We need a cordless robot pool cleaner for people with a family pool up to 9 x 5 m and 2.5 m deep. They want to drop it in, pick a programme on the machine and come back to a clean floor, walls and waterline. No app. It's for our own brand, made under contract, 20,000 a year, and it has to leave the factory at about €120. One charge has to last two hours. It should move at least 10 m³ of water an hour through the filter, catch sand down to 0.2 mm, and hold 2 litres of leaves or half a kilo of wet dirt. The owner empties it from above without tools.

Keep it under 8 kg dry and within 500 mm long, 450 wide and 270 high, so one person can carry it and it ships as an ordinary parcel. It lives outdoors in sun, in chlorinated or salt water, at 5 to 40 °C, and must be sealed to IP68 at 2.5 m. It mustn't run out of the water, and fingers mustn't reach anything that spins fast. People fish it out with a hook up to 20 mm wide on a pool pole. It has to take our existing charger: 25.2 V, 2 A, with a 5.5 x 2.1 mm plug.

The maker is a plastics moulder with a hand assembly line. They have no paint shop, and they won't run a mould with more than four slides. Repair shops should be able to change the battery and the seals with ordinary tools.

The designer's answer:

**What the pool asks for**

The floor is 45 m², and the walls at full depth are 28 m x 2.5 m = 70 m². At 10.4 m/min for two hours the robot travels about 1,250 m. With a 130 mm wide inlet that sweeps 162 m², or 1.4 times everything, before turns.

The hard case is the wall. The robot has to weigh little in water, yet still sink. Half a kilo of sand adds about 3 N in water. At the waterline, each litre of robot that rises clear adds 10 N.

**Decisions**

1. **Two driven wheels and one trailing roller.** Tracks would grip well. But a belt round two 165 mm pulleys 270 mm apart is over a metre long on each side, and needs more bearings and a tensioner. Two 165 mm wheels steer by their speed difference, and a 100 mm roller carries the tail. Three contacts always touch an uneven floor. The tyres stand about 2 mm ahead of the bumper, so they meet a wall first.

2. **The jet helps it climb.** A pump blowing straight up would press the robot to the floor, but on a wall it would give no lift. I point the jet rearward and 25° up. At 15 m³/h through a 64 mm outlet the thrust is ρQ²/A = 1,000 x 0.00417² / 0.0032 = 5.4 N. On a wall, 4.9 N of that pushes upward and 2.3 N presses the wheels on. Seven foam floats leave an estimated 2.5 N of weight in water. A sand-filled basket makes that 5.5 N, so the wheels must find the last 0.6 N by grip. Each 1% of mass shifts these weights by 0.7 N, so the floats must be sized by weighing in water.

3. **Basket in the middle, machinery behind.** The basket takes the space between the wheels, straight over the inlet, and lifts out under a front-hinged lid. It holds about 2.6 litres under its domed cover. Motors on the wheel axle would cut through it. Both drive motors therefore lie back to back 162 mm behind the axle, in one sealed box with the pump motor, battery and main board. Separate motor pods would add housings, cable exits and leak tests.

4. **Gears bridge the gap.** A 20-tooth pinion turns a 65-tooth idler, which turns a 66-tooth ring moulded into the wheel, all module 1.5.
   - Speed: 66 rpm x 20/66 = 20 rpm.
   - Torque: 0.6 N m x 3.3, less losses, gives 1.8 N m, or 22 N at each tyre. The 5.5 N on a wall needs 0.45 N m from both wheels together, so grip is the limit, not the motor.
   - Teeth: the 4 N m peak puts 4 / 0.0495 = 81 N on an 8 mm wide tooth, about 21 MPa at the pinion's root. Acetal yields at about 65 MPa, and the steady 1.8 N m gives under 10. It runs wet without grease.

5. **The wheels drive the brush.** A brush motor would cost a motor, a driver and another sealed shaft. The €120 target rules it out. Instead, an 18-tooth idler and a 15-tooth gear take 88 rpm from each wheel's ring to its half of the brush. The soft PVC fins press 2.2 mm on the floor. The price is that the brush stops when the wheels do.

6. **Direct pump, sealed by lips.** A magnetic coupling avoids a rubbing seal but adds two magnet rotors and length. At 2.5 m the pressure is only 0.25 bar. The pump shaft gets two spring-loaded lip seals with grease between them, and each drive shaft gets one. The impeller's 52 mm pitch at 2,800 rpm would move 24 m³/h without slip, which leaves room for losses.

7. **The box cover cools the motors.** It is 1.5 mm stainless 316, with a thermal pad between it and the three motors, and filtered water passes outside. Depth presses it onto its gasket. Over a 100 x 200 mm span, 0.0245 MPa gives about 67 MPa of bending. The 3 mm silicone cord is squeezed to 2.3 mm.

8. **Six cells in series.** The 25.2 V charger fixes that: 21.6 V x 5 Ah = 108 Wh. Two hours at a 45 W mean take 90 Wh. The pump at its rated 0.2 N m needs 59 W at the shaft, so full speed can't last the two hours.

9. **Filter area.** The mesh is 180 micron and 40% open, behind about 400 cm² of windows. At 15 m³/h water passes the clean openings at about 0.26 m/s. A silicone lip seals basket to inlet, so incoming dirt can't slip under the basket. The basket's rim has no seal.

10. **Safety and control.** Two studs beside the knob sense water, and no drive runs without it. Behind the outlet grille sits a guard, about 13 mm from the blades. Gaps of 5.4 mm would stop an adult's finger there, but children use a family pool, and for them ISO 13857 asks 20 mm behind such openings. Guard and intake cage therefore have gaps of at most 3.9 mm, behind which 2 mm is enough, and a solid disc fills the guard's centre, over the impeller's hub. A ring ties the ends of the cage's 40 bars, which a finger could otherwise spread. The guard keeps about 19 cm² open and the cage 30 cm², where gaps of 5.4 and 9 mm would keep 22 and 38 cm²; what that costs in flow, and so in the jet's lift on a wall, has to be measured. A sealed rotary switch selects the programme, and its off position stops all drives.

**How each family is made**

- **Outer shells, ASA:** injection moulded. ASA stands the sun, and with no paint shop the white, black and blue are moulded in as separate pieces. Walls are 2.8 mm, and 3 mm in the bumper.
- **Chassis, deck, motor box, PC-ABS:** injection moulded for stiffness and accuracy. The chassis stays within the four permitted slides: those at its sides form the ribbed walls and the roller's pin holes. Two slides form the outside of the pump duct: its cage, and the windows that take the grille's barbs. Bearing and seal seats in the box are reamed in one jig.
- **Wheels, gears, bushes, acetal; basket, PP; impeller, glass-filled PP; tyres, TPU:** injection moulded. The roller's TPE tread is moulded over its PP core.
- **Metal:** wheel axles and roller pin are cold headed, the brush rod is turned, and cover, pump plate and motor brackets are stamped. All are stainless 316 except the motor brackets, which stay dry and are galvanised.
- **Soft and simple pieces:** brush cores and scraper are extruded and sawn, silicone seals and flaps pressed, floats foamed in moulds, meshes die cut and welded in.
- **Bought:** motors, battery, bearings, shaft seals, M8 connectors, charging socket, switch, magnets and screws.

**Wires**

Motor and battery leads stay inside the box. Only two cables leave it, on M8 connectors of different pin counts, so they can't be swapped: one to the charging socket, one to the control pod and studs. No cable crosses a moving joint.

**Assembly and repair**

1. Build the sealed box: connectors, bearings, motors, shaft seals, battery, board, gasket, cover. Leak-test it, then add impeller and duct.
2. Fit scraper, flaps, inlet seal, axles, floats, bumper and roller to the chassis.
3. Lower the box in and screw it through the side walls. Add brush, gears and gear guards.
4. Plug in both cables. Screw on the deck with its tested control pod, then fenders, rear shell and side panels. Slide in the finger guard and snap in the grille behind it.
5. Add top cap, knob and wheels, then basket and lid. Tank-test.

The owner lifts out the basket. The impeller is reached by pulling grille and guard. Battery and seals need the wheels and shells off: ordinary tools, but a workshop job.

**Check against the brief**

- Size: met, about 439 x 403 x 238 mm over tyres, roller, wheel trims and knob, against 500 x 450 x 270.
- Mass: met by estimate, 7.2 kg dry against 8; to be weighed. Ordinary parcel: missed, as lithium-ion packs over 100 Wh ship under full dangerous-goods rules. A 4.6 Ah pack has 99 Wh; otherwise the buyer must agree.
- Two hours: met by a new pack at a 45 W mean, 108 Wh against 90; not at full pump power. At 80% capacity its 86 Wh miss, so the mean must fall.
- 10 m³/h: to be tested at that mean power with guard and cage in place, clean and with a loaded filter.
- Sand of 0.2 mm: met at the 180 micron mesh; leakage past the basket's unsealed rim is to be tested. Two litres: met, about 2.6. Half a kilo: on a wall at 10 m³/h the jet lifts only 2.2 of 5.5 N and presses with 1 N, too little to grip; the pump must give nearly 15 there, to be tested.
- Floor coverage: met on travel; the pattern is to be tested. Walls and waterline: to be tested. At 15 m³/h and with an empty basket, the jet's spare 2.4 N carries 0.24 litres clear of the water; what rises clear there must be worked out. Whether the nose lifts at the foot of a wall depends on grip and suction, still to be calculated.
- IP68 at 2.5 m, and 5 to 40 °C: to be tested.
- Sun, chlorine and salt: materials chosen for it, but chlorine attacks acetal, which needs a proven grade; ageing to be tested.
- No running dry: to be tested with a film of water left between the studs. Fingers: met for adults and children by gaps of at most 3.9 mm, in the guard 13 mm from the blades and in the intake cage at least 5 mm from them. The limit is 4 mm, so the moulds must hold 0.1 mm.
- Pole hook: the 104 x 28 mm slot takes it, but the ribs behind stand only 19 to 20 mm apart and must be spread; lifting it full of water is to be tested.
- Charger: met, six cells at 4.2 V and a 5.5 x 2.1 mm socket. Emptying from above: met, by hand. Four slides: met, the basket's windows taking all four. No paint: met. Workshop repair: met for access; resealing the box is to be tested.
- €120: not costed; a priced parts list is needed. The wheel-driven brush, the single sealed box and the moulded gears serve it.

Known weak spot: the belly is 7 mm off the floor over a 306 mm wheelbase, so it touches on a ridge sharper than about 5°. That it then skids across isn't shown; if the buyer's pools have such ridges, the belly must rise or get rollers.

design.py (build123d, millimetres) builds the pieces and their assembly, and ends with product, the parts list, where each made piece names the folder of its shop programs. Part 1 of 3:

FILE: design.py
import math
from functools import cache

from build123d import *

# Frame: x to the right, y forward, z up; the origin lies on the floor under the wheel axle. Places in the side view are (y, z).

# ---- Outside
WALL, GAP, DRAFT = 2.8, 0.6, 0.6  # of the shells, and of the seams between them; the least draft
CORNER_R, ROOT_R, SHUT_OFF = 1.5, 0.8, 4  # between two walls, and at the root of a rib or boss; the lean of a face that a mould's halves shut along
BEAD_R, BEAD_BLEND, PLAY = 1.8, 16, 0.1  # the rear shell's rolled edge; the play of the nests and pilots that set the shells
TYRE_R, TYRE_RIBS, DISC_R, TRIM_R = 82.5, 58, 70.3, 69
AXLE, ROLLER = (0, TYRE_R), (-306, 50)
ROLLER_R, ROLLER_HALF, ROLLER_HUB, ROLLER_RIBS = 50, 37, 38.7, 32
SKIRT_Z, TAIL_Z, DECK_Z, LID_Z = 16, 20.5, 150, 150.6  # lower edges of fender and rear shell; the deck, and the lid's rim over it
CORNER = (-155, 203)  # lid, top cap, side panel and rear shell meet here
SEAM_LEAN, BROW_RISE = 35, 9
OUTLET, PUMP_TILT, OUTLET_R = (-283, 144), 25, 32
POCKET_HALF, POCKET_Z = 40, 87.5
ROLLER_ROOM = 1.8  # between the tread and the inside of the pocket's top edge
KNOB_Y, KNOB_D, HEIGHT, STUD_X, STUD_Z = -220, 37, 238, 30, 230
PORT, PORT_SIZE, PORT_SCREW = (-316, 76), (23, 55), (-322, 78)
JACK, JACK_X, THIMBLE_X = (-314, 61), 69, 67

# Control nets of the sculpted shells. Lid, cap and tail give their right half, from the side to the middle.
LID_NET = [
    [(133, -119, 142), (117, -137, 168), (94, -162, 199), (83, -182, 226), (69, -186, 232), (60, -187, 234), (54, -186, 233), (34, -186, 232), (0, -185, 232)],
    [(128, -114, 142), (115, -119, 170), (97, -130, 204), (85, -137, 231), (69, -137, 235), (62, -136, 234), (56, -135, 234), (35, -135, 233), (0, -134, 233)],
    [(124, -109, 142), (112, -98, 169), (96, -85, 202), (84, -77, 226), (70, -72, 228), (62, -70, 225), (57, -68, 240), (37, -67, 237), (0, -67, 236)],
    [(122, -104, 142), (110, -76, 164), (96, -41, 194), (86, -21, 220), (75, -11, 226), (65, -11, 214), (61, -2, 235), (41, 4, 235), (0, 4, 234)],
    [(123, -99, 142), (109, -59, 159), (98, -12, 181), (88, 23, 204), (81, 35, 213), (73, 41, 202), (68, 51, 212), (43, 55, 213), (0, 53, 211)],
    [(123, -94, 142), (111, -51, 151), (100, -4, 164), (90, 34, 176), (83, 55, 181), (79, 64, 178), (71, 70, 179), (42, 74, 180), (0, 75, 179)],
    [(122, -89, 142), (111, -49, 142), (99, -8, 142), (84, 26, 142), (74, 45, 142), (70, 53, 142), (62, 57, 142), (38, 62, 142), (0, 64, 142)],
]
CAP_NET = [
    [(96, -143, 195), (88, -155, 215), (81, -165, 232), (53, -169, 233), (0, -170, 231)],
    [(97, -148, 195), (91, -173, 217), (82, -194, 233), (50, -204, 235), (0, -207, 235)],
    [(97, -153, 195), (90, -188, 212), (75, -224, 229), (42, -245, 235), (0, -250, 235)],
    [(97, -158, 195), (90, -197, 201), (72, -235, 210), (40, -260, 215), (0, -265, 216)],
]
REAR_NET = [
    [(84, -298, 14), (76, -307, 14), (68, -309, 14), (45, -310, 14), (22, -311, 14), (0, -311, 14)],
    [(73, -325, 28), (65, -333, 28), (57, -335, 28), (40, -335, 28), (20, -336, 28), (0, -336, 28)],
    [(63, -339, 56), (56, -349, 57), (48, -351, 57), (35, -351, 57), (18, -352, 56), (0, -352, 56)],
    [(65, -335, 91), (58, -345, 91), (50, -348, 90), (36, -348, 89), (18, -348, 88), (0, -348, 88)],
    [(81, -304, 123), (74, -315, 121), (66, -317, 119), (44, -316, 118), (22, -316, 117), (0, -316, 117)],
    [(98, -264, 153), (91, -274, 151), (81, -277, 148), (53, -280, 146), (27, -281, 145), (0, -282, 145)],
    [(105, -214, 180), (98, -226, 177), (89, -235, 174), (59, -252, 173), (28, -258, 172), (0, -260, 172)],
    [(100, -160, 194), (96, -184, 194), (87, -206, 193), (59, -239, 195), (28, -252, 197), (0, -255, 197)],
    [(93, -139, 207), (91, -170, 209), (86, -200, 214), (62, -242, 221), (30, -259, 225), (0, -265, 225)],
]
SIDE_NET = [
    [(40, -354, 8), (60, -322, 8), (107, -258, 8), (137, -195, 8), (137, -135, 8), (131, -104, 8)],
    [(46, -354, 32), (75, -322, 32), (121, -258, 32), (136, -195, 32), (137, -135, 32), (139, -104, 32)],
    [(54, -354, 80), (81, -322, 80), (124, -258, 80), (135, -195, 80), (142, -135, 80), (145, -104, 80)],
    [(32, -354, 135), (65, -322, 135), (123, -258, 135), (137, -195, 135), (138, -135, 135), (136, -104, 135)],
    [(0, -354, 182), (33, -322, 182), (83, -258, 182), (105, -195, 182), (110, -135, 182), (108, -104, 182)],
    [(-32, -354, 212), (6, -322, 212), (52, -258, 212), (82, -195, 212), (92, -135, 212), (90, -104, 212)],
]
FAIRING_NET = [
    [(160, 0, 8), (162, 0, 40), (162, 0, 85), (154, 0, 126), (136, 0, 142), (100, 0, 144)],
    [(170, -35, 8), (168, -35, 41), (168, -35, 92), (158, -35, 138), (141, -35, 149), (111, -35, 149)],
    [(164, -112, 8), (167, -112, 42), (174, -112, 87), (159, -112, 134), (140, -112, 151), (114, -112, 152)],
    [(144, -165, 8), (158, -165, 37), (164, -165, 71), (148, -165, 107), (126, -165, 131), (108, -165, 145)],
    [(116, -232, 8), (128, -232, 29), (133, -232, 47), (123, -232, 71), (107, -232, 89), (89, -232, 102)],
    [(89, -284, 8), (95, -284, 17), (98, -284, 28), (93, -284, 43), (82, -284, 57), (64, -284, 66)],
]
REAR_EDGE = [(-155, 203), (-187, 190.5), (-227, 173.5), (-255.5, 158.5), (-281, 142), (-301.5, 127), (-320, 111), (-333.5, 96.5), (-341.5, 83), (-344, 68), (-342, 53), (-335, 39), (-321, 25), (-305, 18)]
BEAD_X = [92.5, 95, 95.5, 93, 86.5, 78.5, 69, 61.5, 57, 55.5, 56.5, 60, 67, 76]  # the middle of the rear shell's rolled edge, at each of these
FRONT_EDGE = [(-285, 16), (-271, 17.5), (-260, 22), (-251, 30), (-240, 45), (-226, 60), (-211, 75), (-195, 90), (-178, 106), (-156, 122), (-133, 138), (-115, 150)]
# Control rows of the wheel arch: x, top, radius.
ARCH = [(110, 148, 79), (119, 149.5, 80), (128, 153, 81.5), (135, 157.5, 84), (141, 164, 87), (147, 171, 89.7), (154, 173.5, 91), (169, 173.2, 90.7), (186, 172.8, 90.3)]
ARCH_INSIDE = [(108, 145.2, 76.3), (119, 146.6, 77.2), (129, 150.2, 78.8), (136.5, 155, 81.4), (142.6, 161.8, 84.6), (148, 168.2, 86.9), (154, 170.4, 88), (169, 170.7, 88.2), (188, 170.9, 88.4)]
SKIRT = [(-44, 172, 20), (-70, 177, 18), (-115, 176, 20), (-165, 168, 26), (-210, 149, 32), (-250, 124, 66), (-282, 90, 72)]  # control rows of the flared lower edge: y, x, slope
SKIRT_LIP = 4
APRON_Y, APRON_Z, CREST_X = 77.5, 55, 158  # the arch ends in a flat apron behind the tyre's front, so that the tyre meets a wall first
ARCH_EDGE = Plane((177.5, *AXLE), z_dir=(1, 0.04, 0.035))  # the arch reaches further over the tyre behind and below

# ---- Chassis and deck
FLOOR, FLANGE, FLANGE_FLAT, RIM_Z, DOME_Z = (7, 10), (19, 22), 115.5, 128.5, 176
HEEL_Y, HEEL_SLOPE = -190, 8  # the floor rises toward the tail
TUB_X, TUB_FRONT, TUB_CORNER_Y, TUB_REAR, TUB_DRAFT = 113.7, (-5, 34), -229, (60, -252.5), 0.55
CHEEK_X, FENDER_X, TAB_X, TAB_T = 114.2, 114.8, 119, 2.4
CHEEK = [(-4, 19), (45, 19), (66, 50), (64, 96), (32.5, RIM_Z)]
RIB_X, RIB_T, STAY_X, STAY_T = 123.6, 2.4, 91, 3.2  # ribs on the side walls; the stay that holds a stub axle's inner end
FLANGE_EDGE = [(148, 0), (160, -52), (161, -110), (152, -160), (135, -203), (108, -246), (86, -274), (72, -294)]
WELL_R, WELL_END = 54, -317
INLET_Y, INLET_SIZE, SCRAPER_Y, SCRAPER_LENGTH, DRAIN = -46, (130, 24), -72, 170, (55, -168)
COLLAR_WALL, COLLAR_Z, CHIMNEY_ROOM = 2.6, 24, 6.2  # the inlet's collar, and how far the basket's chimney stands off the inlet
DECK_SCREWS = [(117.5, 18), (117.5, -50), (117.5, -122), (117.5, -188)]
BUMPER_SCREWS = [(20, 44), (92, 44)]
FENDER_TABS = [((56, 88), 14), ((2, 119), 88)]  # screw, and the way in which the tab runs to the arch
SKIRT_SCREW, SPRUE, CABLE_NOTCH = (121, -213), (0, -112), (-96, -236)
PANEL_SCREWS, TAIL_SCREWS = ((72, -284), (83, -165)), ((51, -306), (50, -229))  # (x, y), below and above
CAP_SCREW, CAP_PIN, POD_SCREW = (45, -128), (25, -129), (40, -203)
STAND_OFFS, DECK_PILOTS = [(-220, 80), (-201, 110)], (-20, -85)
BAY_HALF, BAY_Y = 86, (-104, 22)
HINGE, HINGE_X, HINGE_PIN, LID_OPEN = (72, 156), 32, 20, 100
KNUCKLE_R, HEEL_REACH = 5, 12
LUGS, KNUCKLES = ([HINGE_X + 4.4 * k for k in steps] for steps in ((-1, 1), (-2, 0, 2)))
LID_MAGNET, BASKET_MAGNET = (45, 22), (94, -84)  # across and up the seam; (x, y)
MAGNET_SEAT, MAGNET_FLOOR = 10.1, 0.7  # for a 10 x 3 magnet; what covers it in basket and cover
BUMPER_Y, BUMPER_Z, BUMPER_R, BUMPER_DRAFT = 79.5, 66, 3.6, 0.8
BOSS_D, PILOT_D, CLEAR_D = 8, 2.9, 4  # for ST3.5 screws

# ---- Drive train
MODULE, FACE, BACKLASH, GEAR_X = 1.5, 8, 0.3, 128
WHEEL_TEETH, IDLER_TEETH, PINION_TEETH, BRUSH_IDLER_TEETH, BRUSH_TEETH = 66, 65, 20, 18, 15
BRUSH, BRUSH_R, BRUSH_RING, ROD_D = (39.5, 31), 33.2, 26.2, 6  # the soft fins press 2.2 on the floor; all that is hard lies within the tyres' circle
HUB_X, HUB_LENGTH, WEB_X, DISC_X = 126, 56, 171, 195
SLOT_R, SLOT_LENGTH, SLOT_WIDTH = 56, 12, 10  # the drain slots in the wheel's outer web; the disc hooks behind their inner edge
AXLE_D, PIN_D, POST_D, POST_X = 12, 8, 10, GEAR_X + FACE + 1.4
CASE_WALL, CASE_ROOM, CASE_WHEEL_R = 2.6, 1, 53.2  # the case round the brush's gears: its room over their tips, and its edge at the wheel's drum
CASE_SCREWS, CASE_DRAIN, CASE_LID_T = [(10, 24), (57, 30.4)], (23, 22.6), 2.4

# ---- Sealed box, in the pump's frame: u across, v up, w along the jet
BOX_HALF, BOX_V, BOX_W, BOX_WALL, BOX_R, BOX_FLANGE = 98.5, (-53, 45), (-157, -85), 3.5, 14, 10.7
SCREW_OUT, GASKET_OUT, FLANGE_T, COVER_T = 6.3, 1.3, 5, 1.5  # screws and gasket, from the box's outline
BOX_SCREWS = [(u, v) for u in (-78, -26, 26, 78) for v in (BOX_V[0] - SCREW_OUT, BOX_V[1] + SCREW_OUT)] + [(side * (BOX_HALF + SCREW_OUT), v) for side in (-1, 1) for v in (-29, 23)]
DRIVE_V, DRIVE_W, MOTOR_U, BULGE_D, BULGE_U = -3, -135, 90.5, 23, 119
SEAT_D, SEAT_DEPTH = 16, 11
MOUNT_W, NOSE_W, SPIGOT_W, PILOT_BOSS_D = -108, -75, -93.5, 12  # the screws that hold the box; the two ends of the pump shaft's housing
BRACKET_T, FOOT_U, FOOT_V, FOOT_W = 2, 82, 24, -108
PUMP_FACE_W, PLATE_SCREWS = -96, [(u, v) for u in (-17, 17) for v in (-19.5, 19.5)]
RECEPTACLE, WASHER_SINK, M8_HOLE = (60, 6), 0.8, 8.2  # a 1 mm sealing washer is squeezed into a recess
DUCT_POST_U, DUCT_W, IMPELLER_W = 44, (-62, -18), (-58, -42)
BATTERY, BATTERY_V = (146, 22, 66), -38
BOARD, BOARD_V, BOARD_T, BOARD_EAR = (170, 54), 36.5, 1.6, (6, 12)  # two ears reach to rubber feet on the cover, and keep room for the plugs
PLUGS = {"battery": -70, "charger": -57.5, "left drive": -42, "pump": -11, "Hall sensors": 20, "right drive": 46, "control board": 68}  # along the edge that faces the cover
POD_D, POD_Z, POD_BOARD_Z = 50, (200, 224.5), 211.4

X, Y, Z = Vector(1, 0, 0), Vector(0, 1, 0), Vector(0, 0, 1)
SEAM = Plane((0, *CORNER), X, Y.rotate(Axis.X, SEAM_LEAN))
BROW = Plane((0, *CORNER), X, Z.rotate(Axis.X, -BROW_RISE))
PUMP = Plane((0, *OUTLET), X, -Y.rotate(Axis.X, -PUMP_TILT))
SIDES = (-1, 1)
CUT, KEEP = Mode.SUBTRACT, Mode.INTERSECT


def tan(degrees):
    return math.tan(math.radians(degrees))


def taper(depth):
    """What the least draft takes off a side over a depth."""
    return depth * tan(DRAFT)


def polar(r, degrees):
    return r * math.cos(math.radians(degrees)), r * math.sin(math.radians(degrees))


def meeting(a, reach_a, b, reach_b, side):
    """The centre of a gear that meshes with those at a and b."""
    span = math.dist(a, b)
    turn = math.atan2(b[1] - a[1], b[0] - a[0]) + side * math.acos((reach_a**2 + span**2 - reach_b**2) / (2 * reach_a * span))
    return a[0] + reach_a * math.cos(turn), a[1] + reach_a * math.sin(turn)


PINION = tuple(PUMP.from_local_coords((0, DRIVE_V, DRIVE_W)))[1:]
IDLER = meeting(AXLE, MODULE * (WHEEL_TEETH + IDLER_TEETH) / 2, PINION, MODULE * (IDLER_TEETH + PINION_TEETH) / 2, 1)
BRUSH_IDLER = meeting(AXLE, MODULE * (WHEEL_TEETH + BRUSH_IDLER_TEETH) / 2, BRUSH, MODULE * (BRUSH_IDLER_TEETH + BRUSH_TEETH) / 2, 1)
MOUNT = tuple(PUMP.from_local_coords((0, DRIVE_V, MOUNT_W)))[1:]


# ---- Plain features
def block(x, y, z):
    """A box between two x, two y and two z."""
    return Solid.make_box(x[1] - x[0], y[1] - y[0], z[1] - z[0], Plane((x[0], y[0], z[0])))


def rod(at, way, d, length):
    return Solid.make_cylinder(d / 2, length, Plane(at, z_dir=way))


def post(at, way, d, length, draft=1.0):
    """A drafted boss: d across at its free end, from where it runs back along way."""
    return Solid.make_cone(d / 2, d / 2 + length * tan(draft), length, Plane(at, z_dir=way))


def pilot(at, way, depth, d=PILOT_D):
    """A cored hole for a thread-forming screw, from its mouth."""
    return post(at, way, d, depth, -DRAFT)


def washer_recess(at, way):
    """For a flat sealing washer 8 x 11 x 1 under a flange, from its mouth."""
    return post(Vector(at) + way * WASHER_SINK, -way, 12.4, WASHER_SINK + 1, 3)


def outline(points, radius=0):
    wire = Wire.make_polygon(points)
    return wire.fillet_2d(radius, wire.vertices()) if radius else wire


def prism(plane, points, start, end, radius=0):
    return Solid.extrude(plane.offset(start) * Face(outline(points, radius)), plane.z_dir * (end - start))


def grown(points, by):
    """A polygon with every side moved outward; by is one size, or one for each side."""
    count = len(points)
    by = by if isinstance(by, list) else [by] * count
    spin = math.copysign(1, sum(a[0] * b[1] - a[1] * b[0] for a, b in zip(points, points[1:] + points[:1])))
    normals = [Vector(b[1] - a[1], a[0] - b[0]).normalized() * spin for a, b in zip(points, points[1:] + points[:1])]
    out = []
    for k, (x, y) in enumerate(points):
        m, n, s, t = normals[k - 1], normals[k], by[k - 1], by[k]
        cross = m.X * n.Y - m.Y * n.X
        out.append((x + (s * n.Y - t * m.Y) / cross, y + (t * m.X - s * n.X) / cross))
    return out


def between(plane, *levels):
    """A straight loft through polygons, each (height, points) or (height, points, corner radius)."""
    return Solid.make_loft([plane.offset(level[0]) * outline(*level[1:]) for level in levels], ruled=True)


def faceted(plane, *levels):
    """A body of flat faces through polygons (height, points) whose sides are parallel."""
    rings = [[plane.from_local_coords((*point, height)) for point in points] for height, points in levels]
    sides = [(a[k - 1], a[k], b[k], b[k - 1]) for a, b in zip(rings, rings[1:]) for k in range(len(a))]
    return Solid(Shell([Face(outline(corners)) for corners in (rings[0], *sides, rings[-1])])).fix()


def drafted(plane, points, start, end, draft=1.0, radius=0):
    """A prism that has its outline at start, and narrows toward end."""
    less = abs(end - start) * tan(draft)
    if radius:
        return between(plane, (start, points, radius), (end, grown(points, -less), radius - less))
    return faceted(plane, (start, points), (end, grown(points, -less)))


def belt(circles, grow):
    """The outline that a belt takes round circles (centre, radius), given anticlockwise."""
    pairs = list(zip(circles, circles[1:] + circles[:1]))
    turns = [math.degrees(math.atan2(b[1] - a[1], b[0] - a[0]) - math.acos((r - s) / math.dist(a, b))) for (a, r), (b, s) in pairs]
    on = lambda centre, r, turn: Vector(centre) + Vector(polar(r + grow, turn))
    edges = []
    for (this, following), come, go in zip(pairs, turns[-1:] + turns, turns):
        edges += [Edge.make_three_point_arc(on(*this, come), on(*this, come + (go - come) % 360 / 2), on(*this, go)), Edge.make_line(on(*this, go), on(*following, go))]
    return Wire(edges)


def box_2d(x, y):
    return [(x[0], y[0]), (x[1], y[0]), (x[1], y[1]), (x[0], y[1])]


def centred(x, y, width, depth):
    return box_2d((x - width / 2, x + width / 2), (y - depth / 2, y + depth / 2))


def both_halves(points):
    return points + [(-x, y) for x, y in points[::-1]]


def profile(points):
    """A polygon; a corner given as (u, v, radius) is rounded."""
    wire = Wire.make_polygon([point[:2] for point in points])
    for u, v, radius in (point for point in points if len(point) == 3):
        wire = wire.fillet_2d(radius, wire.vertices().sort_by_distance((u, v, 0))[:1])
    return wire


def turned(points, plane=Plane.XY):
    """A body of revolution about the plane's z, from (radius, height) points."""
    return plane * Solid.revolve(Plane.XZ * Face(profile(points)), 360, Axis.Z)


def inside_corners(solid):
    """The edges at which two faces meet in a hollow angle."""
    normals, corners = {}, []
    for face in solid.faces():
        for edge in face.edges():
            normal = face.normal_at(edge @ 0.5)
            if edge in normals and normal.cross(normals[edge]).dot(edge % 0.5) < -0.25:
                corners.append(edge)
            normals[edge] = normal
    return corners


def blended(solid, radius, where=lambda at: True, least=0):
    """The solid with a fillet in each inside corner, from the least length up, whose middle lies where asked."""
    return solid.fillet(radius, [edge for edge in inside_corners(solid) if edge.length > least and where(edge @ 0.5)])


def rounded(solid, radius, where):
    """The solid with a radius on each edge whose middle lies where asked."""
    return solid.fillet(radius, [edge for edge in solid.edges() if where(edge @ 0.5)])


def root_side(half, r):
    """The fillet at the root of a rib or boss, from within the wall upward; its arc runs out a hair inside both faces."""
    arc = Edge.make_three_point_arc(*(Vector(half + 0.94 * r, 0.94 * r) - Vector(polar(r, turn)) for turn in (80, 45, 10)))
    return Wire([Edge.make_line(((arc @ 0).X, -0.6), arc @ 0), arc])


def boss_root(at, up, d, r=ROOT_R):
    side = root_side(d / 2, r)
    section = Face(Wire([*side.edges(), *Wire.make_polygon([side @ 1, (0, (side @ 1).Y), (0, (side @ 0).Y), side @ 0], close=False).edges()]))
    return Plane(at, z_dir=up) * Solid.revolve(Plane.XZ * section, 360, Axis.Z)


def rib_root(start, end, up, thickness, r=ROOT_R):
    (right, left), run = paired(root_side(thickness / 2, r)), Vector(end) - Vector(start)
    section = Face(Wire([*right.edges(), *left.edges(), *(Edge.make_line(right @ t, left @ t) for t in (0, 1))]))
    return Solid.extrude(Plane(start, up.cross(run), run) * section, run)


def around(shape, count, first=0.0):
    return [shape.rotate(Axis.Z, first + 360 * k / count) for k in range(count)]


def paired(*shapes):
    """Features of the right side, and their mirror images."""
    return [*shapes, *(shape.mirror(Plane.YZ) for shape in shapes)]


def half_space(plane, offset=0.0):
    return prism(plane, centred(0, 0, 1200, 1200), offset, offset + 600)


def below(z):
    return block((-600, 600), (-600, 600), (z - 600, z))


def gear(teeth, start, width=FACE):
    """An involute spur gear, 20 degrees, with a tooth on +x."""
    pitch = MODULE * teeth / 2
    base, tip, root = pitch * math.cos(math.radians(20)), pitch + MODULE, pitch - 1.25 * MODULE
    involute = lambda r: math.degrees(math.tan(a := math.acos(min(base / r, 1))) - a)
    half = lambda r: 90 / teeth - math.degrees(BACKLASH / 4 / pitch) + involute(pitch) - involute(r)
    edges = []
    for k in range(teeth):
        at = 360 * k / teeth
        rise, fall = ([polar(r, at + way * half(r)) for r in (root, pitch, tip)] for way in (-1, 1))
        edges += [Edge.make_three_point_arc(*rise), Edge.make_line(rise[2], fall[2]), Edge.make_three_point_arc(*fall[::-1]), Edge.make_line(fall[0], polar(root, at + 360 / teeth - half(root)))]
    return Solid.extrude(Plane.XY.offset(start) * Face(Wire(edges)), Z * width)


def hexagon(across_flats):
    return [polar(across_flats / math.sqrt(3), 60 * k) for k in range(6)]


def flatted(d, over_flat, start, end):
    """A shaft or bore with one flat."""
    return rod((0, 0, start), Z, d, end - start) & block((-d, over_flat - d / 2), (-d, d), (start - 1, end + 1))


def keyed_bore(d, over_flat, start, end):
    """A moulded bore with one flat: it fits in the middle, and opens toward both ends."""
    middle = (start + end) / 2
    half = post((0, 0, middle), Z, d, end - middle, DRAFT) & drafted(Plane.XY, box_2d((-d, over_flat - d / 2), (-d, d)), middle, end, -DRAFT)
    return half.fuse(half.mirror(Plane.XY.offset(middle)))


# ---- Sculpted surfaces
def on_spline(points, t):
    """The point at t (0 to 1) of the cubic B-spline with these control points."""
    spans = len(points) - 3
    knots = [0] * 3 + [k / spans for k in range(spans + 1)] + [1] * 3
    first = min(max(int(t * spans), 0), spans - 1)
    d = [tuple(p) for p in points[first:first + 4]]
    for r in (1, 2, 3):
        for j in range(3, r - 1, -1):
            f = (t - knots[first + j]) / (knots[first + j + 4 - r] - knots[first + j])
            d[j] = tuple(a + f * (b - a) for a, b in zip(d[j - 1], d[j]))
    return d[3]


def sheet(net, depth):
    """The surface of a control net, depth under its show face; a net that ends at x = 0 is mirrored."""
    if net[0][-1][0] == 0:
        net = [row + [(-x, y, z) for x, y, z in row[-2::-1]] for row in net]
    rows, columns, step, grid = 4 * (len(net) - 2), 4 * (len(net[0]) - 2), 1e-4, []
    for i in range(rows + 1):
        here, ahead = ([on_spline(column, i / rows + du) for column in zip(*net)] for du in (0, step))
        grid.append([])
        for j in range(columns + 1):
            p, pu, pv = (Vector(on_spline(line, j / columns + dv)) for line, dv in ((here, 0), (ahead, 0), (here, step)))
            grid[-1].append((p, ((pu - p) / step).cross((pv - p) / step).normalized()))
    p, normal = grid[rows // 2][columns // 2]
    inward = depth * math.copysign(1, normal.dot(Vector(0, -130, 100) - p))
    sections = [Wire([Edge.make_spline([p + n * inward for p, n in row], parameters=list(range(columns + 1)))]) for row in grid]
    return Shell.make_loft(sections).faces()[0]


def slab(net, start=0.0, end=WALL):
    """The wall between two depths under a net's show face."""
    outer, inner = sheet(net, start), sheet(net, end)
    rims = [Face.make_surface_from_curves(a, b) for a, b in zip(outer.edges(), inner.edges())]
    return Solid(Shell([outer, inner, *rims])).fix()


def behind(net, depth, pull, reach=250):
    """All that a net's surface hides, seen along the mould's pull."""
    return Solid.extrude(sheet(net, depth), -pull * reach)


def lobe_line():
    return Edge.make_spline([(-128, 213), *REAR_EDGE, *FRONT_EDGE, (-96, 163)])


def lobe_outline(grow, x):
    """The side panel's outline in the side view."""
    line = lobe_line()
    points = [line.position_at(k / 70) + line.tangent_at(k / 70).cross(Z) * grow for k in range(71)]
    return Plane.YZ.offset(x) * Wire([Edge.make_spline(points, parameters=list(range(71))), Edge.make_line(points[-1], points[0])])


def lobe(grow, start=-200, end=200):
    return Solid.extrude(Face(lobe_outline(grow, start)), X * (end - start))


def arch(rows):
    """The wheel arch: circles that sink and shrink toward the saddle. Their bottoms lie under the floor, and are cut square."""
    line, sections = [on_spline(rows, k / 200) for k in range(201)], []
    for k in range(21):
        x, top, r = min(line, key=lambda row: abs(row[0] - rows[0][0] - k * (rows[-1][0] - rows[0][0]) / 20))
        points = [Vector(x, 0, top - r) + Vector(0, *polar(r, -70 + 16 * j)) for j in range(21)]
        sections.append(Wire([Edge.make_spline(points, parameters=list(range(21))), Edge.make_line(points[-1], points[0])]))
    return Solid.make_loft(sections)


def skirt(depth):
    """The fender's flared lower edge, depth under its show face."""
    sections = []
    for k in range(13):
        y, x, slope = on_spline(SKIRT, k / 12)
        x, lip = x - 1.15 * depth, SKIRT_Z + SKIRT_LIP - depth * tan(45 - slope / 2)
        run, rise = polar(40 + depth, slope)
        sections.append(outline([(x - 90 - depth, y, 4 - depth), (x, y, 4 - depth), (x, y, lip), (x - run, y, lip + rise), (x - 90 - depth, y, lip + rise)]))
    return Solid.make_loft(sections)


# ---- Shells
def tab_plan(x, y, z, way, grow=0.0):
    return prism(Plane((x, y, z), way, Z), grown([(-5, -4.5), (38, -6), (38, 6), (-5, 4.5)], grow), -2, TAB_T + 2, 3 + grow)


def screw_tab(x, y, z, way=X):
    """A flat, drafted tab with its underside at z, which runs from its screw along way to the shell."""
    plane = Plane((x, y, z + TAB_T / 2), way.cross(Z), way)
    return between(plane, *((s, centred(0, 0, 14, TAB_T + 2 * taper(s - 4))) for s in (-6, 40))) & tab_plan(x, y, z, way)


def tab_nest(x, y, z, way=X):
    """A tab slides home into it, so that its shell's place doesn't hang on the screw's play."""
    return prism(Plane((x, y, z), way, Z), box_2d((-7.3, 1), (-7, 7)), 0, TAB_T, 1.5) - tab_plan(x, y, z, way, PLAY)


def under_arch(lift=0.0):
    """The apron's lower edge rises toward the middle, for draft."""
    return between(Plane.YZ, (100, box_2d((40, 125), (0, APRON_Z + 5 + lift))), (190, box_2d((46, 125), (0, APRON_Z + lift))))


def ahead_of_apron(depth):
    y = APRON_Y - depth
    return prism(Plane.XY, [(FENDER_X - 20, y - 20 * tan(1)), (FENDER_X + 80, y + 80 * tan(1)), (FENDER_X + 80, 130), (FENDER_X - 20, 130)], -30, 200)


SEAM_LAND = [(FENDER_X, -118), (123, -123), (128, -128.5), (131.5, -136), (133, -146), (131, -156)]  # under the side panel the fairing ends in a land 1 thick


def fender_edge():
    """What the fender's rim leaves out: the floor gap, the tyre's front, the chassis wall and the side panel."""
    beside_tub = prism(Plane.XY, [(FENDER_X, 120), *SEAM_LAND, (FENDER_X, -236), (99, -252), (99, -266), (220, -266), (220, -320), (-100, -320), (-100, 120)], -50, 220)
    seam = Solid.make_loft([lobe_outline(GAP / 2 + (136 - x) * tan(0.9), x) for x in (70, 190)], ruled=True)
    beside_tyre = prism(Plane.XY, [(CREST_X, 62), (190, 50), (190, 130), (CREST_X, 130)], 0, 200)
    return [below(SKIRT_Z), under_arch(), ahead_of_apron(0), beside_tyre, half_space(ARCH_EDGE), beside_tub, seam]


def fender_body():
    """Arch and fairing, blended into each other, on their flared skirt."""
    body = behind(FAIRING_NET, 0, X, 120).fuse(arch(ARCH)) - below(10) - block((-100, 112), (-200, 200), (-50, 300))
    valley = [e for e in body.edges() if e.length > 150 and e.center().X > 140 and -100 < e.center().Y < -30]
    return body.fillet(9, valley).fuse(skirt(0))


def arch_tab(y, z, way):
    """A tab inside the arch, on a foot that runs to the fender's rim."""
    plane, (x, top, r) = Plane((0, y, z), (0, *polar(1, way)), X), ARCH_INSIDE[0]
    foot, flare = r - 1 - math.dist((y, z), (0, top - r)), (TAB_X - FENDER_X) * tan(SHUT_OFF)
    return prism(plane, box_2d((-6, 44), (-7, 7)), TAB_X, TAB_X + WALL, 4).fuse(faceted(plane, (TAB_X, box_2d((foot, 40), (-7, 7))), (FENDER_X, box_2d((foot + 0.1, 40), (-7 - flare, 7 + flare)))))


@cache
def make_right_fender():
    with BuildPart() as fender:
        add(fender_body())
        for cutter in fender_edge():
            add(cutter, mode=CUT)
        for room in (arch(ARCH_INSIDE) - ahead_of_apron(WALL), behind(FAIRING_NET, WALL, X, 130), skirt(WALL)):
            add(room, mode=CUT)
        fillet([edge for edge in inside_corners(fender.part) if edge.length > 100], CORNER_R)  # along the skirt
        for (y, z), way in FENDER_TABS:  # screwed through the arch before the wheel goes on
            add((arch_tab(y, z, way) & arch([(x, top - 1.3, r - 1.3) for x, top, r in ARCH])) - ahead_of_apron(1.3))
            add(rod((TAB_X, y, z), -X, 11.6, 1.5))  # a collar centres it on the chassis's boss
            add([rod((TAB_X, y, z), X, CLEAR_D, WALL), rod((TAB_X, y, z), -X, BOSS_D + 3 * PLAY, 1.5)], mode=CUT)
        add(screw_tab(*SKIRT_SCREW, FLANGE[0] - TAB_T) & skirt(WALL / 2))
        add(rod((*SKIRT_SCREW, SKIRT_Z), Z, CLEAR_D, 4), mode=CUT)
    return fender.part


def make_left_fender():
    with BuildPart() as fender:
        add(make_right_fender().mirror(Plane.YZ))
    return fender.part


def panel_tabs():
    """The side panel's tabs as (x, y, underside): one under the chassis flange, one on the deck."""
    return [(*PANEL_SCREWS[0], FLANGE[0] - TAB_T), (*PANEL_SCREWS[1], DOME_Z)]


@cache
def make_right_side_panel():
    with BuildPart() as panel:
        add(slab(SIDE_NET))
        add(lobe(-GAP / 2), mode=KEEP)
        add(half_space(SEAM, -GAP / 2), mode=CUT)
        for x, y, z in panel_tabs():
            add(screw_tab(x, y, z) & behind(SIDE_NET, WALL / 2, X))
            add(rod((x, y, z - 1), Z, CLEAR_D, TAB_T + 2), mode=CUT)
        for y, z in STAND_OFFS:  # they bear on the chassis when the robot is gripped by its flanks
            add(drafted(Plane.YZ, centred(y, z, 1.6, 12), TUB_X - (z - 6 - FLANGE[0]) * tan(TUB_DRAFT) + PLAY, 140, -DRAFT) & behind(SIDE_NET, WALL / 2, X))
    return panel.part


def port_outline(grow):
    """The charging cover in the side view: a plug with two prongs."""
    (y, z), (width, height) = PORT, PORT_SIZE
    body = prism(Plane.YZ, centred(y, z, width + 2 * grow, height + 2 * grow), 40, 120, 9 + grow)
    return body.fuse(*(prism(Plane.YZ, centred(y + 14, z + dz, 18 + 2 * grow, 8 + 2 * grow), 40, 120, 3.8 + grow) for dz in (-8, 8.5)))


def make_left_side_panel():
    with BuildPart() as panel:
        add(make_right_side_panel())
        for cup in (post((JACK_X - WALL, *JACK), X, 18, 30), post((THIMBLE_X - 9, *PORT_SCREW), X, BOSS_D, 8), post((THIMBLE_X - 2, *PORT_SCREW), X, 14.4, 30)):
            add(cup & behind(SIDE_NET, 1.8, X))
        add(port_outline(0.2) & slab(SIDE_NET, -3, 1), mode=CUT)
        add([post((JACK_X, *JACK), X, 13.4, 30), post((THIMBLE_X, *PORT_SCREW), X, 10.4, 30)], mode=CUT)
        add([rod((JACK_X - 5, *JACK), X, M8_HOLE, 6), washer_recess((JACK_X - WALL, *JACK), X), pilot((THIMBLE_X + 0.5, *PORT_SCREW), -X, 10.5)], mode=CUT)
        mirror(about=Plane.YZ, mode=Mode.REPLACE)
    return panel.part


def make_port_cover():
    with BuildPart() as cover:
        add(port_outline(0) & slab(SIDE_NET, -0.5, 0.95))
        skin = behind(SIDE_NET, 0.2, X)
        add([post((JACK_X + 3, *JACK), X, 13.9, 30) & skin, post((THIMBLE_X, *PORT_SCREW), X, 10.2, 30) & skin])  # the plug is 0.2 a side tight in its cup
        add(post((JACK_X + 2, *JACK), X, 10, 30, -1) & behind(SIDE_NET, 1.3, X), mode=CUT)
        add([post((THIMBLE_X + 1.5, *PORT_SCREW), X, 7.2, 30), rod((THIMBLE_X, *PORT_SCREW), X, CLEAR_D, 2)], mode=CUT)
        mirror(about=Plane.YZ, mode=Mode.REPLACE)
    return cover.part


def tail_tabs():
    """The rear shell's tabs as (x, y, underside): one under a boss of the roller well, one on the deck."""
    return [(*TAIL_SCREWS[0], TAIL_Z + 0.6), (*TAIL_SCREWS[1], DOME_Z)]


def outlet_hole():
    return rod(PUMP.from_local_coords((0, 0, -20)), PUMP.z_dir, 2 * OUTLET_R + 5.6, 60)


def roller_pocket():
    return drafted(Plane.XZ, box_2d((-POCKET_HALF - 0.3, POCKET_HALF + 0.3), (0, POCKET_Z + 0.3)), 360, 300, 0.6)


def roller_room():
    """Behind the pocket's top edge the shell is hollowed to the roller's crown, so that the tread runs free and sand passes."""
    return Plane((0, *ROLLER), Y, X) * Solid.revolve(crown(ROLLER_R + ROLLER_ROOM), 360, Axis.Z)


def over_cheeks():
    """The cheeks beside the roller fall toward the front, so that the mould's halves shut on a slope between them."""
    return prism(Plane.YZ, [(-346, POCKET_Z), (-300, POCKET_Z - 46 * tan(SHUT_OFF)), (-300, 100), (-346, 100)], -60, 60)


def bead_points():
    line = lobe_line()
    spots = [Vector(at) + line.tangent_at(Vector(at)).cross(Z) * (GAP / 2 + BEAD_R + 0.05) for at in REAR_EDGE]
    points = [Vector(x, p.X, p.Y) for x, p in zip(BEAD_X, spots)]
    return [points[0] + (points[0] - points[1]) / 3, *points]


def rolled_edge():
    """The rear shell's edge is rolled toward the side panel, and runs out into the show face."""
    path, middle, sections = Edge.make_spline(bead_points()), sheet(REAR_NET, WALL / 2), []
    for k in range(25):
        at, along = path @ (k / 24), path % (k / 24)
        normal = middle.normal_at(at)
        inboard = along.cross(normal * normal.dot(at - Vector(0, -130, 100))).normalized()
        foot = middle.closest_points(Vertex(at + inboard * BEAD_BLEND))[0] - at
        foot -= along * foot.dot(along)
        run, rise = foot.normalized(), along.cross(foot.normalized())
        arc = Edge.make_three_point_arc(at + rise * BEAD_R, at - run * BEAD_R, at - rise * BEAD_R)
        sections.append(Wire([arc, *Wire.make_polygon([arc @ 1, at + foot - rise * 0.5, at + foot + rise * 0.5, arc @ 0], close=False).edges()]))
    return Solid.make_loft(sections)


LIP_ROOT_R = 0.5  # the most that the seam's gap leaves room for


def seam_lip():
    """The side panel's rear edge lies on it."""
    section = lambda x, y, z: outline([(x - 2.4, y - 14, z), (x + 0.1, y - 14, z), (x - 0.1, y + 4, z), (x - 2.2, y + 4, z)])
    inner, line = sheet(SIDE_NET, WALL + PLAY), lobe_line()
    spots = [line.position_at(0.17 + 0.02 * k) for k in range(17)]
    return Solid.make_loft([section(*inner.find_intersection_points(Axis((0, p.X + GAP / 2, p.Y), X))[0][0]) for p in spots])


def make_rear_shell():
    with BuildPart() as shell:
        add(slab(REAR_NET))
        outboard = prism(Plane.XZ, [(p.X - 5, p.Z) for p in bead_points()] + [(120, 10), (120, 220)], 100, 400)
        add(paired(lobe(GAP / 2 + BEAD_R) & outboard), mode=CUT)
        add(paired(rolled_edge()))
        for cutter in (half_space(BROW, -GAP / 2), below(TAIL_Z)):
            add(cutter, mode=CUT)
        inside = behind(REAR_NET, WALL / 2, -Y)
        cheek = drafted(Plane.XZ, box_2d((POCKET_HALF - 2, POCKET_HALF + 3), (TAIL_Z + 0.6, POCKET_Z + 3)), 360, GAP - WELL_END, 0.6)
        add(paired((cheek - over_cheeks()) & inside, seam_lip() & lobe(GAP / 2 + BEAD_R + 0.5)))
        add([roller_pocket(), outlet_hole()], mode=CUT)
        fillet([edge for edge in inside_corners(shell.part) if edge.length > 60 and abs((edge @ 0.5).X) < POCKET_HALF + 4], CORNER_R)
        fillet([edge for edge in inside_corners(shell.part) if edge.length > 150], LIP_ROOT_R)
        add(roller_room(), mode=CUT)
        for x, y, z in tail_tabs():
            add(paired(screw_tab(x, y, z, -Y) & inside))
            add(paired(rod((x, y, z - 1), Z, CLEAR_D, TAB_T + 2)), mode=CUT)
    return shell.part


def seam_wall(start, end, half, foot=DOME_Z):
    """The cap's front wall behind the lid, between two depths under the seam."""
    return (prism(SEAM, both_halves([(half + 1.2, -60), (half - 1.2, 60)]), -end, -start) - below(foot)) & slab(CAP_NET, WALL / 2, 9).fuse(block((-70, 70), (-200, -100), (100, 226)))


def lid_magnets(depth):
    """Planes on the axes of the lid's magnets, depth ahead of the seam."""
    return [Plane(SEAM.from_local_coords((side * LID_MAGNET[0], -LID_MAGNET[1], depth)), X, SEAM.z_dir) for side in SIDES]


def magnet_recess(seat):
    """A magnet is glued into it; its upper end opens along the mould's pull."""
    return prism(Plane(seat.origin, seat.y_dir, X), [(5.05, 0), (5.05, 4), (-11.5, 4), (-5.1, 0)], -5.05, 5.05)


def make_top_cap():
    with BuildPart() as cap:
        add(slab(CAP_NET))
        add([half_space(SEAM, -GAP / 2), half_space(BROW.reverse(), -GAP / 2)], mode=CUT)
        add(seam_wall(GAP / 2, 4.4, 58))
        add(prism(Plane.XY, box_2d((-56, 56), (-139, CAP_SCREW[1] + 5)), DOME_Z, DOME_Z + WALL, 2))
        fillet([edge for edge in inside_corners(cap.part) if edge.length > 100], CORNER_R)
        add(paired(rod((*CAP_SCREW, DOME_Z), Z, CLEAR_D, WALL), rod((*CAP_PIN, DOME_Z), Z, 4 + 2 * PLAY, WALL)), mode=CUT)
        add([magnet_recess(seat) for seat in lid_magnets(-3.3)], mode=CUT)
        add(paired(post((STUD_X, KNOB_Y, STUD_Z - 2), Z, 11.4, 3)))
        add(paired(post((STUD_X, KNOB_Y, STUD_Z), Z, 8, 5), rod((STUD_X, KNOB_Y, STUD_Z - 3), Z, 4.5, 4)), mode=CUT)  # counterbores to DIN 974 for M4
        add(post((0, KNOB_Y, 220), Z, KNOB_D + 6.2, 20), mode=CUT)
    return cap.part


LUG_SOLE = (-8, 2.4)


def hinge_lug(x):
    """The lid's knuckle. When it is open, its heel lies on the bumper's round front edge, 9.6 from the pin."""
    edge = Vector(bumper_front(DECK_Z - BUMPER_R) - BUMPER_R, DECK_Z - BUMPER_R) - Vector(HINGE)
    turn = LID_OPEN + math.degrees(math.atan2(edge.Y, edge.X) + math.asin(BUMPER_R / edge.length))
    r = KNUCKLE_R
    side = [(LUG_SOLE[0], -r), (LUG_SOLE[1], -r), (r + 0.2, -1.5), polar(r + 0.2, turn), polar(HEEL_REACH, turn), (-5.2, 17)]
    return prism(Plane.YZ, [(HINGE[0] + dy, HINGE[1] + dz) for dy, dz in side], x - 2, x + 2)


def make_lid():
    with BuildPart() as lid:
        add(slab(LID_NET))
        add([half_space(SEAM.reverse(), -GAP / 2), below(LID_Z)], mode=CUT)
        for seat in lid_magnets(GAP / 2):
            add(post(seat.origin, seat.z_dir, 13.6, 45) & behind(LID_NET, WALL / 2, SEAM.z_dir))
            add([rod(seat.origin, seat.z_dir, MAGNET_SEAT, 3), post(seat.origin, seat.z_dir, 8.6, 45, -1) & behind(LID_NET, WALL + 0.6, SEAM.z_dir)], mode=CUT)
        inside = behind(LID_NET, WALL / 2, SEAM.z_dir)
        for x in LUGS:  # a rib spreads each lug's load
            rib = drafted(SEAM, centred(x, 150, 2.6, 56), 180, 135, DRAFT) & prism(Plane.YZ, [(54, LID_Z), (90, LID_Z), (90, 210), (48, 210), (55, 180)], 0, 60)
            add(paired(rib & inside, hinge_lug(x) - inside))
        fillet([edge for edge in inside_corners(lid.part) if edge.length > 20 and (edge @ 0.5).Y > 0 or edge.length > 60], ROOT_R)
        add(paired(*(rod((x - 2, *HINGE), X, 4.3, 4) for x in LUGS)), mode=CUT)
        add(prism(Plane(SEAM.origin, X, -SEAM.y_dir), both_halves([(28, -8), (22, 19)]), 5, 60, 6), mode=CUT)  # finger notch and air vent
    return lid.part


def bumper_front(z):
    return BUMPER_Y + 1 - (z - BUMPER_Z) * tan(BUMPER_DRAFT)


def bumper_body(inset):
    """The bumper's outer shape, inset under its show face; it is open behind and below."""
    rear, top, low = TUB_FRONT[1] + 1.4 - 9 * bool(inset), DECK_Z - inset, BUMPER_Z - 5 * bool(inset)
    solid = between(Plane.XY, *((z, box_2d((-x, x), (rear + lean - inset, y))) for z in (low, top) for lean in [(z - BUMPER_Z) * tan(BUMPER_DRAFT) + inset] for x, y in [(CHEEK_X - lean, bumper_front(z) - inset)]))
    return solid.fillet(BUMPER_R - inset, [e for e in solid.edges() if e.center().Y > rear + 3 and e.center().Z > low + 1])


def behind_bumper():
    """Above the cheeks the bumper's open rear edge leans forward, so that the mould's halves shut on a slope."""
    low, high = RIM_Z - 6, DECK_Z + 1
    y = TUB_FRONT[1] + 1.3 + (low - BUMPER_Z) * tan(BUMPER_DRAFT)
    return prism(Plane.YZ, [(0, low), (y, low), (y + (high - low) * tan(SHUT_OFF), high), (0, high)], -120, 120)


def grip_slot():
    return drafted(Plane.XZ, box_2d((-52, 52), (98, 126)), -BUMPER_Y - 3, -BUMPER_Y + 6, 1, 12)


def hinge_bores():
    return paired(rod((HINGE_X - HINGE_PIN / 2 - 1, *HINGE), X, 3.95, HINGE_PIN + 2))


def make_bumper():
    with BuildPart() as bumper:
        add(bumper_body(0))
        add([bumper_body(3), behind_bumper(), grip_slot()], mode=CUT)
        add(prism(Plane.YZ, grown([(10, 19), *CHEEK[1:], (10, RIM_Z)], 0.6), -120, 120), mode=CUT)
        for x, y in BUMPER_SCREWS:
            add(paired(post((x, y, RIM_Z), Z, BOSS_D, DECK_Z - RIM_Z - 2)))
            add(paired(pilot((x, y, RIM_Z), Z, DECK_Z - RIM_Z - 3)), mode=CUT)
        gusset = [(BUMPER_Y - 24, DECK_Z - 2), (BUMPER_Y - 1.5, DECK_Z - 2), (BUMPER_Y - 1.5, 127), (BUMPER_Y - 5, 127)]  # over the grip
        add(paired(*(prism(Plane.YZ, gusset, x - 2, x + 2) & drafted(Plane.XY, centred(x, BUMPER_Y, 2.4, 80), DECK_Z, 125, DRAFT) for x in (11, HINGE_X))))
        half = [(KNUCKLE_R + 0.4, DECK_Z - 2.5 - HINGE[1]), (KNUCKLE_R, 1.8), (1.8, KNUCKLE_R)]
        knuckle = [(HINGE[0] + dy, HINGE[1] + dz) for dy, dz in both_halves(half)]
        for x in KNUCKLES:
            add(paired(prism(Plane.YZ, knuckle, x - 2.1, x + 2.1) & drafted(Plane.XY, centred(x, HINGE[0], 4.2, 20), DECK_Z - 2.5, HINGE[1] + KNUCKLE_R + 1)))
        add(hinge_bores(), mode=CUT)
    return bumper.part


def make_grille():
    """In the pump's frame. Its spigot snaps into the duct, and a key keeps the slanted face upright."""
    r, end = OUTLET_R, DUCT_W[1]
    with BuildPart() as grille:
        add(turned([(r, end - 8), (r + 0.8, end - 8), (r + 1.15, end - 7), (r + 1.25, end), (r + 2.7, end), (r + 2, 22), (r - 0.9, 22)]))
        add(turned([(r + 0.5, end - 7.6), (r + 1, end - 7.6), (r + 1.9, end - 6), (r + 1.9, end - 5.8), (r + 1.2, end - 4.9), (r + 0.5, end - 4.9)]) & block((-40, 40), (-5, 5), (end - 8, end)))  # two barbs; their backs slope, and a hook pulls it out
        add(PUMP.to_local_coords(behind(REAR_NET, -0.7, -Y)), mode=KEEP)
        rings = [turned([(at - 0.65, -14), (at + 0.65, -14), (at + 1.05, 22), (at - 1.05, 22)]) for at in (9.5, 20.5)]
        spokes = around(drafted(Plane.XY, box_2d((9.3, r + 1), (-1.1, 1.1)), 22, -14, DRAFT), 5, -90)
        add(rings[0].fuse(*spokes, rings[1]) & PUMP.to_local_coords(slab(REAR_NET, -0.4, 2.5)))
        add(drafted(Plane.XY, box_2d((-2, 2), (r + 0.5, r + 2.4)), end, end - 2.8, 2))
    return grille.part


# ---- Wheels; z points outboard
def tyre_keys(start, grow=0.0):
    """Twelve keys on the rim carry the torque into the tyre."""
    return around(drafted(Plane.XY, grown(box_2d((74.5, 77.4), (-1.5, 1.5)), grow), start, start + 16 + 5 * grow), 12)

def make_wheel():
    """Hub, gear ring, drum and rim in one, from the hub's inboard face."""
    teeth, web, rim = GEAR_X + 1 - HUB_X, WEB_X - HUB_X, 65.5
    with BuildPart() as wheel:
        add(turned([(8.5, 0), (11.5, 0), (11.6, teeth, CORNER_R), (46, teeth), (46, teeth + FACE), (51.5, teeth + FACE), (52.1, web, CORNER_R), (78, web), (78, web + 2), (76, web + 2, ROOT_R), (75.8, rim - 0.6), (75.2, rim), (73.2, rim),
                    (72.9, web + 3, CORNER_R), (49.2, web + 3), (48.6, teeth + FACE + 3, CORNER_R), (44.5, teeth + FACE + 3, CORNER_R), (44.3, teeth + 3, CORNER_R),
                    (11.8, teeth + 3, CORNER_R), (11.1, HUB_LENGTH), (8.5, HUB_LENGTH),
                    (8, HUB_LENGTH - 0.5), (8 - taper(13), HUB_LENGTH - 13), (7.6, HUB_LENGTH - 13), (7.4, HUB_LENGTH / 2), (7.6, 13), (8 - taper(13), 13), (8, 0.5)]))
        add(around(drafted(Plane.XY, box_2d((10, 50.3), (-1.4, 1.4)), teeth + 2, 40, 0.6) & turned([(0, 0), (45, 0), (45, 12.5), (50, 12.5), (50, 50), (0, 50)]), 6, 15))
        add(around(drafted(Plane.XY, box_2d((52, 67.5), (-1.2, 1.2)), web + 2, DISC_X - 2.4 - HUB_X), 12, 15))
        fillet([edge for edge in inside_corners(wheel.part) if edge.length < 40], ROOT_R)
        add(gear(WHEEL_TEETH, teeth) - rod((0, 0, 0), Z, 91, 20))
        add(tyre_keys(web + 2))
        slot = prism(Plane.XY, centred(SLOT_R + SLOT_LENGTH / 2, 0, SLOT_LENGTH, SLOT_WIDTH), web - 1, web + 4, ROOT_R)
        add(around(rod((29, 0, 0), Z, 14, 10), 6, 45) + around(slot, 12), mode=CUT)  # water drains
    return wheel.part


def make_tyre():
    """From its inboard face. It is stretched over the rim, and the disc traps its lip."""
    width, base = 23, TYRE_R - 1.6
    with BuildPart() as tyre:
        add(turned([(75.7, 1.2), (76.9, 0), (base, 0), (base, width - 0.8), (base - 0.8, width), (DISC_R + 0.9, width), (DISC_R + 0.3, width - 0.6), (DISC_R + 0.3, 19.6), (68, 19.6), (68, 18), (72.6, 18), (72.6, 18.5), (75.5, 18.5)]))
        section = lambda top: [(base - 1, -3.7), (top, -2.9), (top, 2.9), (base - 1, 3.7)]
        add(around(between(Plane.XY, (0, section(TYRE_R - 0.05)), (width - 2.2, section(TYRE_R - 0.05)), (width - 1, section(TYRE_R - 1.2))), TYRE_RIBS))
        add(tyre_keys(0, 0.1), mode=CUT)
    return tyre.part


def trim_pegs():
    return [polar(38, 120 * k) for k in range(3)]


BARB_Z, BARB_BITE, BARB_LENGTH = WEB_X - 0.2 - DISC_X, 0.8, 4  # the barb's square ledge, how far it reaches behind the web, and its nose
TONGUE, TONGUE_T, TONGUE_R = 12, 2.4, SLOT_R + PLAY  # width at the root; thickness and inner face at the barb
WINDOW_R = 50  # the windows' inner edge; the trim's hollow drains through them


def at_tongues(section):
    """Three bodies of a section (radius, height), as wide as the disc's tongues."""
    return around(prism(Plane.XZ, section, -TONGUE, TONGUE) & drafted(Plane.XY, centred(SLOT_R, 0, 20, TONGUE), 0, BARB_Z - BARB_LENGTH, SHUT_OFF), 3)


def barb_windows():
    return at_tongues([(WINDOW_R - BARB_Z * tan(SHUT_OFF), BARB_Z), (TONGUE_R, BARB_Z), (TONGUE_R + taper(-BARB_Z), 0), (WINDOW_R, 0)])


def make_wheel_disc():
    """From its show face. Three tapered tongues pass through the wheel's drain slots and hook square behind its web; the trim hides the windows that form their barbs."""
    barb_r, back_r, tip_z = SLOT_R - BARB_BITE, TONGUE_R + TONGUE_T, BARB_Z - BARB_LENGTH
    with BuildPart() as disc:
        add(turned([(0, 0), (DISC_R - 0.8, 0), (DISC_R, -0.8), (DISC_R, -2.4), (48.6, -2.4), (48.4, -14), (46.9, -14), (46.7, -2.4), (0, -2.4)]))
        add(at_tongues([(barb_r, -1), (barb_r, BARB_Z - 0.8), (back_r - 1.6, tip_z), (back_r, tip_z), (back_r + taper(-tip_z), -1)]))
        add(barb_windows(), mode=CUT)
        fillet([edge for edge in inside_corners(disc.part) if math.hypot((edge @ 0.5).X, (edge @ 0.5).Y) > back_r], ROOT_R)
        add([rod((*at, -3), Z, 4.2, 4) for at in trim_pegs()], mode=CUT)
    return disc.part


def trim_facets(lift, size=1.0):
    """The trim's cut face over a flat back: a star of facets round the apex."""
    ring = lambda radii, heights, first: [Vector(*polar(radii[k % len(radii)] * size, first + 60 * k), heights[k % len(heights)] + lift) for k in range(6)]
    edge, star, notch = ring((TRIM_R, TRIM_R / 2), (2.4, 2.4), 0), ring((34, 24), (5.4, 4.8), 0), ring((17,), (3.6,), 30)
    foot, apex = [Vector(p.X * 1.004, p.Y * 1.004, min(lift, 0)) for p in edge], Vector(0, 0, 6.5 + lift)
    facets = [foot[::2]]
    for k in range(6):
        n = (k + 1) % 6
        facets += [(apex, star[k], notch[k]), (apex, notch[k], star[n]), (star[k], edge[k], notch[k]), (notch[k], edge[k], edge[n]), (notch[k], edge[n], star[n])]
        if k % 2 == 0:
            facets.append((foot[k], foot[(k + 2) % 6], edge[(k + 2) % 6], edge[n], edge[k]))
    return Solid(Shell([Face(outline(facet)) for facet in facets])).fix()


def make_wheel_trim():
    with BuildPart() as trim:
        add(trim_facets(0))
        add(between(Plane.XY, (0, [polar(52, 120 * k) for k in range(3)]), (0.8, [polar(50, 120 * k) for k in range(3)]), (2.6, [polar(6, 120 * k) for k in range(3)])), mode=CUT)
        add([turned([(0, -3.6), (1.6, -3.6), (1.95, -2.6), (1.95, 0), (2.2, 0.1), (2.3, 2), (0, 2)], Plane((*at, 0))) for at in trim_pegs()])
    return trim.part


ROLLER_RIM = 43.2  # the tread ends square on the core's rim


def make_roller_core():
    half, hub = ROLLER_HALF, ROLLER_HUB
    with BuildPart() as core:
        add(turned([(5.4, 0), (5.75, hub - 11), (6 - taper(11), hub - 11), (6, hub - 0.5), (6.5, hub), (8.6, hub), (9.1, 1.5), (40, 1.5), (40.4, half - 1), (ROLLER_RIM, half - 1), (43.8, 0)]))
        add([rib for start, first in ((8, 0), (20, 30)) for rib in around(drafted(Plane.XY, box_2d((start, 41.5), (-1.3, 1.3)), 0, half - 2, DRAFT), 6, first)])
        add(around(rod((28, 0, 0), Z, 8, 2), 6, 15), mode=CUT)
        mirror(about=Plane.XY)
    return core.part


def crown(r):
    """The roller's crowned profile with round shoulders, r at the middle."""
    half = ROLLER_HALF
    arcs = [((ROLLER_RIM, 1 - half), (r - 4.3, 2 - half), (r - 2.6, -half + 5)), ((r - 2.6, -half + 5), (r, 0), (r - 2.6, half - 5)), ((r - 2.6, half - 5), (r - 4.3, half - 2), (ROLLER_RIM, half - 1))]
    edges = [Edge.make_three_point_arc(*((x, 0, z) for x, z in arc)) for arc in arcs]
    bore = Wire.make_polygon([(x, 0, z) for x, z in [(ROLLER_RIM, half - 1), (43.8, 0), (ROLLER_RIM, 1 - half)]], close=False)
    return Face(Wire([*edges, *bore.edges()]))


def make_roller_tread():
    with BuildPart() as tread:
        add(Solid.revolve(crown(ROLLER_R), 360, Axis.Z))
        groove = Solid.revolve(Face(outline([(46, 0, -40), (55, 0, -40), (55, 0, 40), (46, 0, 40)])), 3.4, Axis.Z) - Solid.revolve(crown(ROLLER_R - 1.8), 360, Axis.Z)
        add(around(groove, ROLLER_RIBS, 4), mode=CUT)
    return tread.part


def make_knob():
    """From its top face; the switch's knurled, split 6 mm shaft springs into its hub."""
    r = KNOB_D / 2
    with BuildPart() as knob:
        add(turned([(0, 0), (r - 1, 0), (r - 0.2, -0.8), (r, -11), (r - 2, -11), (r - 2.2, -2.4, 1.2), (5.2, -2.4, 1.2), (5, -8.5), (0, -8.5)]))
        add(turned([(0, -8.5), (3.4, -8.5), (2.96, -8), (2.96, -2.4), (0, -2.4)]), mode=CUT)
        add(around(drafted(Plane.XY, centred(r + 0.7, 0, 2.4, 2.4), 1, -5, 4, 1), 18), mode=CUT)  # finger grip
        add(block((-0.6, 0.6), (7, 15), (-0.5, 1)), mode=CUT)  # pointer
    return knob.part


# ---- Chassis and deck
def tub_front(z):
    return TUB_FRONT[0] + (z - FLOOR[0]) * (TUB_FRONT[1] - TUB_FRONT[0]) / (RIM_Z - FLOOR[0])


def tub_plan(z, inset, front_inset):
    half = [(TUB_X, tub_front(z)), (TUB_X, TUB_CORNER_Y), TUB_REAR]
    return z, grown(both_halves(half), [-inset] * 5 + [-front_inset])


def under_heel(lift):
    return prism(Plane.YZ, [(HEEL_Y + 40, FLOOR[0] + lift - 40 * tan(HEEL_SLOPE)), (HEEL_Y - 80, FLOOR[0] + lift + 80 * tan(HEEL_SLOPE)), (HEEL_Y - 80, -10), (HEEL_Y + 40, -10)], -130, 130)


def tub_room(wall=4.3, floor=FLOOR[1], top=RIM_Z + 1):
    return faceted(Plane.XY, tub_plan(floor, wall, 0.75 * wall), tub_plan(top, wall - (top - floor) * tan(TUB_DRAFT), 0.75 * wall)) - under_heel(floor - FLOOR[0])


def tub_inside_x(z):
    return TUB_X - 4.3 + (z - FLOOR[1]) * tan(TUB_DRAFT)


def well(half, r, front, rear, low, draft):
    """The roller's well: an arch over the roller between leaning sides."""
    start, crown, end = (Vector(ROLLER) + Vector(polar(r, turn)) for turn in (1, 90, 120))
    sides = Wire.make_polygon([end, (end.X, low - 1), (start.X + (start.Y - low + 1) * tan(1), low - 1), start], close=False)
    vault = Solid.extrude(Plane.YZ.offset(-60) * Face(Wire([Edge.make_three_point_arc(start, crown, end), *sides.edges()])), X * 120)
    return vault & drafted(Plane.XY, box_2d((-half, half), (rear, front)), low, 120, draft)


def behind_well():
    """The well's open end leans forward, so that the mould's halves shut on a slope."""
    return prism(Plane.YZ, [(WELL_END - 8, FLANGE[0]), (WELL_END, FLANGE[0]), (WELL_END + 5.4, 115), (WELL_END - 8, 115)], -60, 60)


def duct_passage():
    """Where the pump duct leaves, half in the tub and half in the deck."""
    centre = OUTLET[1] - (TUB_REAR[1] + 2 - OUTLET[0]) * tan(PUMP_TILT)
    return rod(PUMP.from_local_coords((0, 0, -66)), PUMP.z_dir, 2 * OUTLET_R + 6.1, 60) & block((-50, 50), (-256, -236), (centre - 45, centre + 48))


def bulge_notch():
    y, z, r = *PINION, BULGE_D / 2 - 0.03
    return rod((100, y, z), X, 2 * r, 25).fuse(prism(Plane.YZ, [(y - r, z), (y + r, z), (y + r + 1.5, RIM_Z + 1), (y - r - 1.5, RIM_Z + 1)], 100, 125))
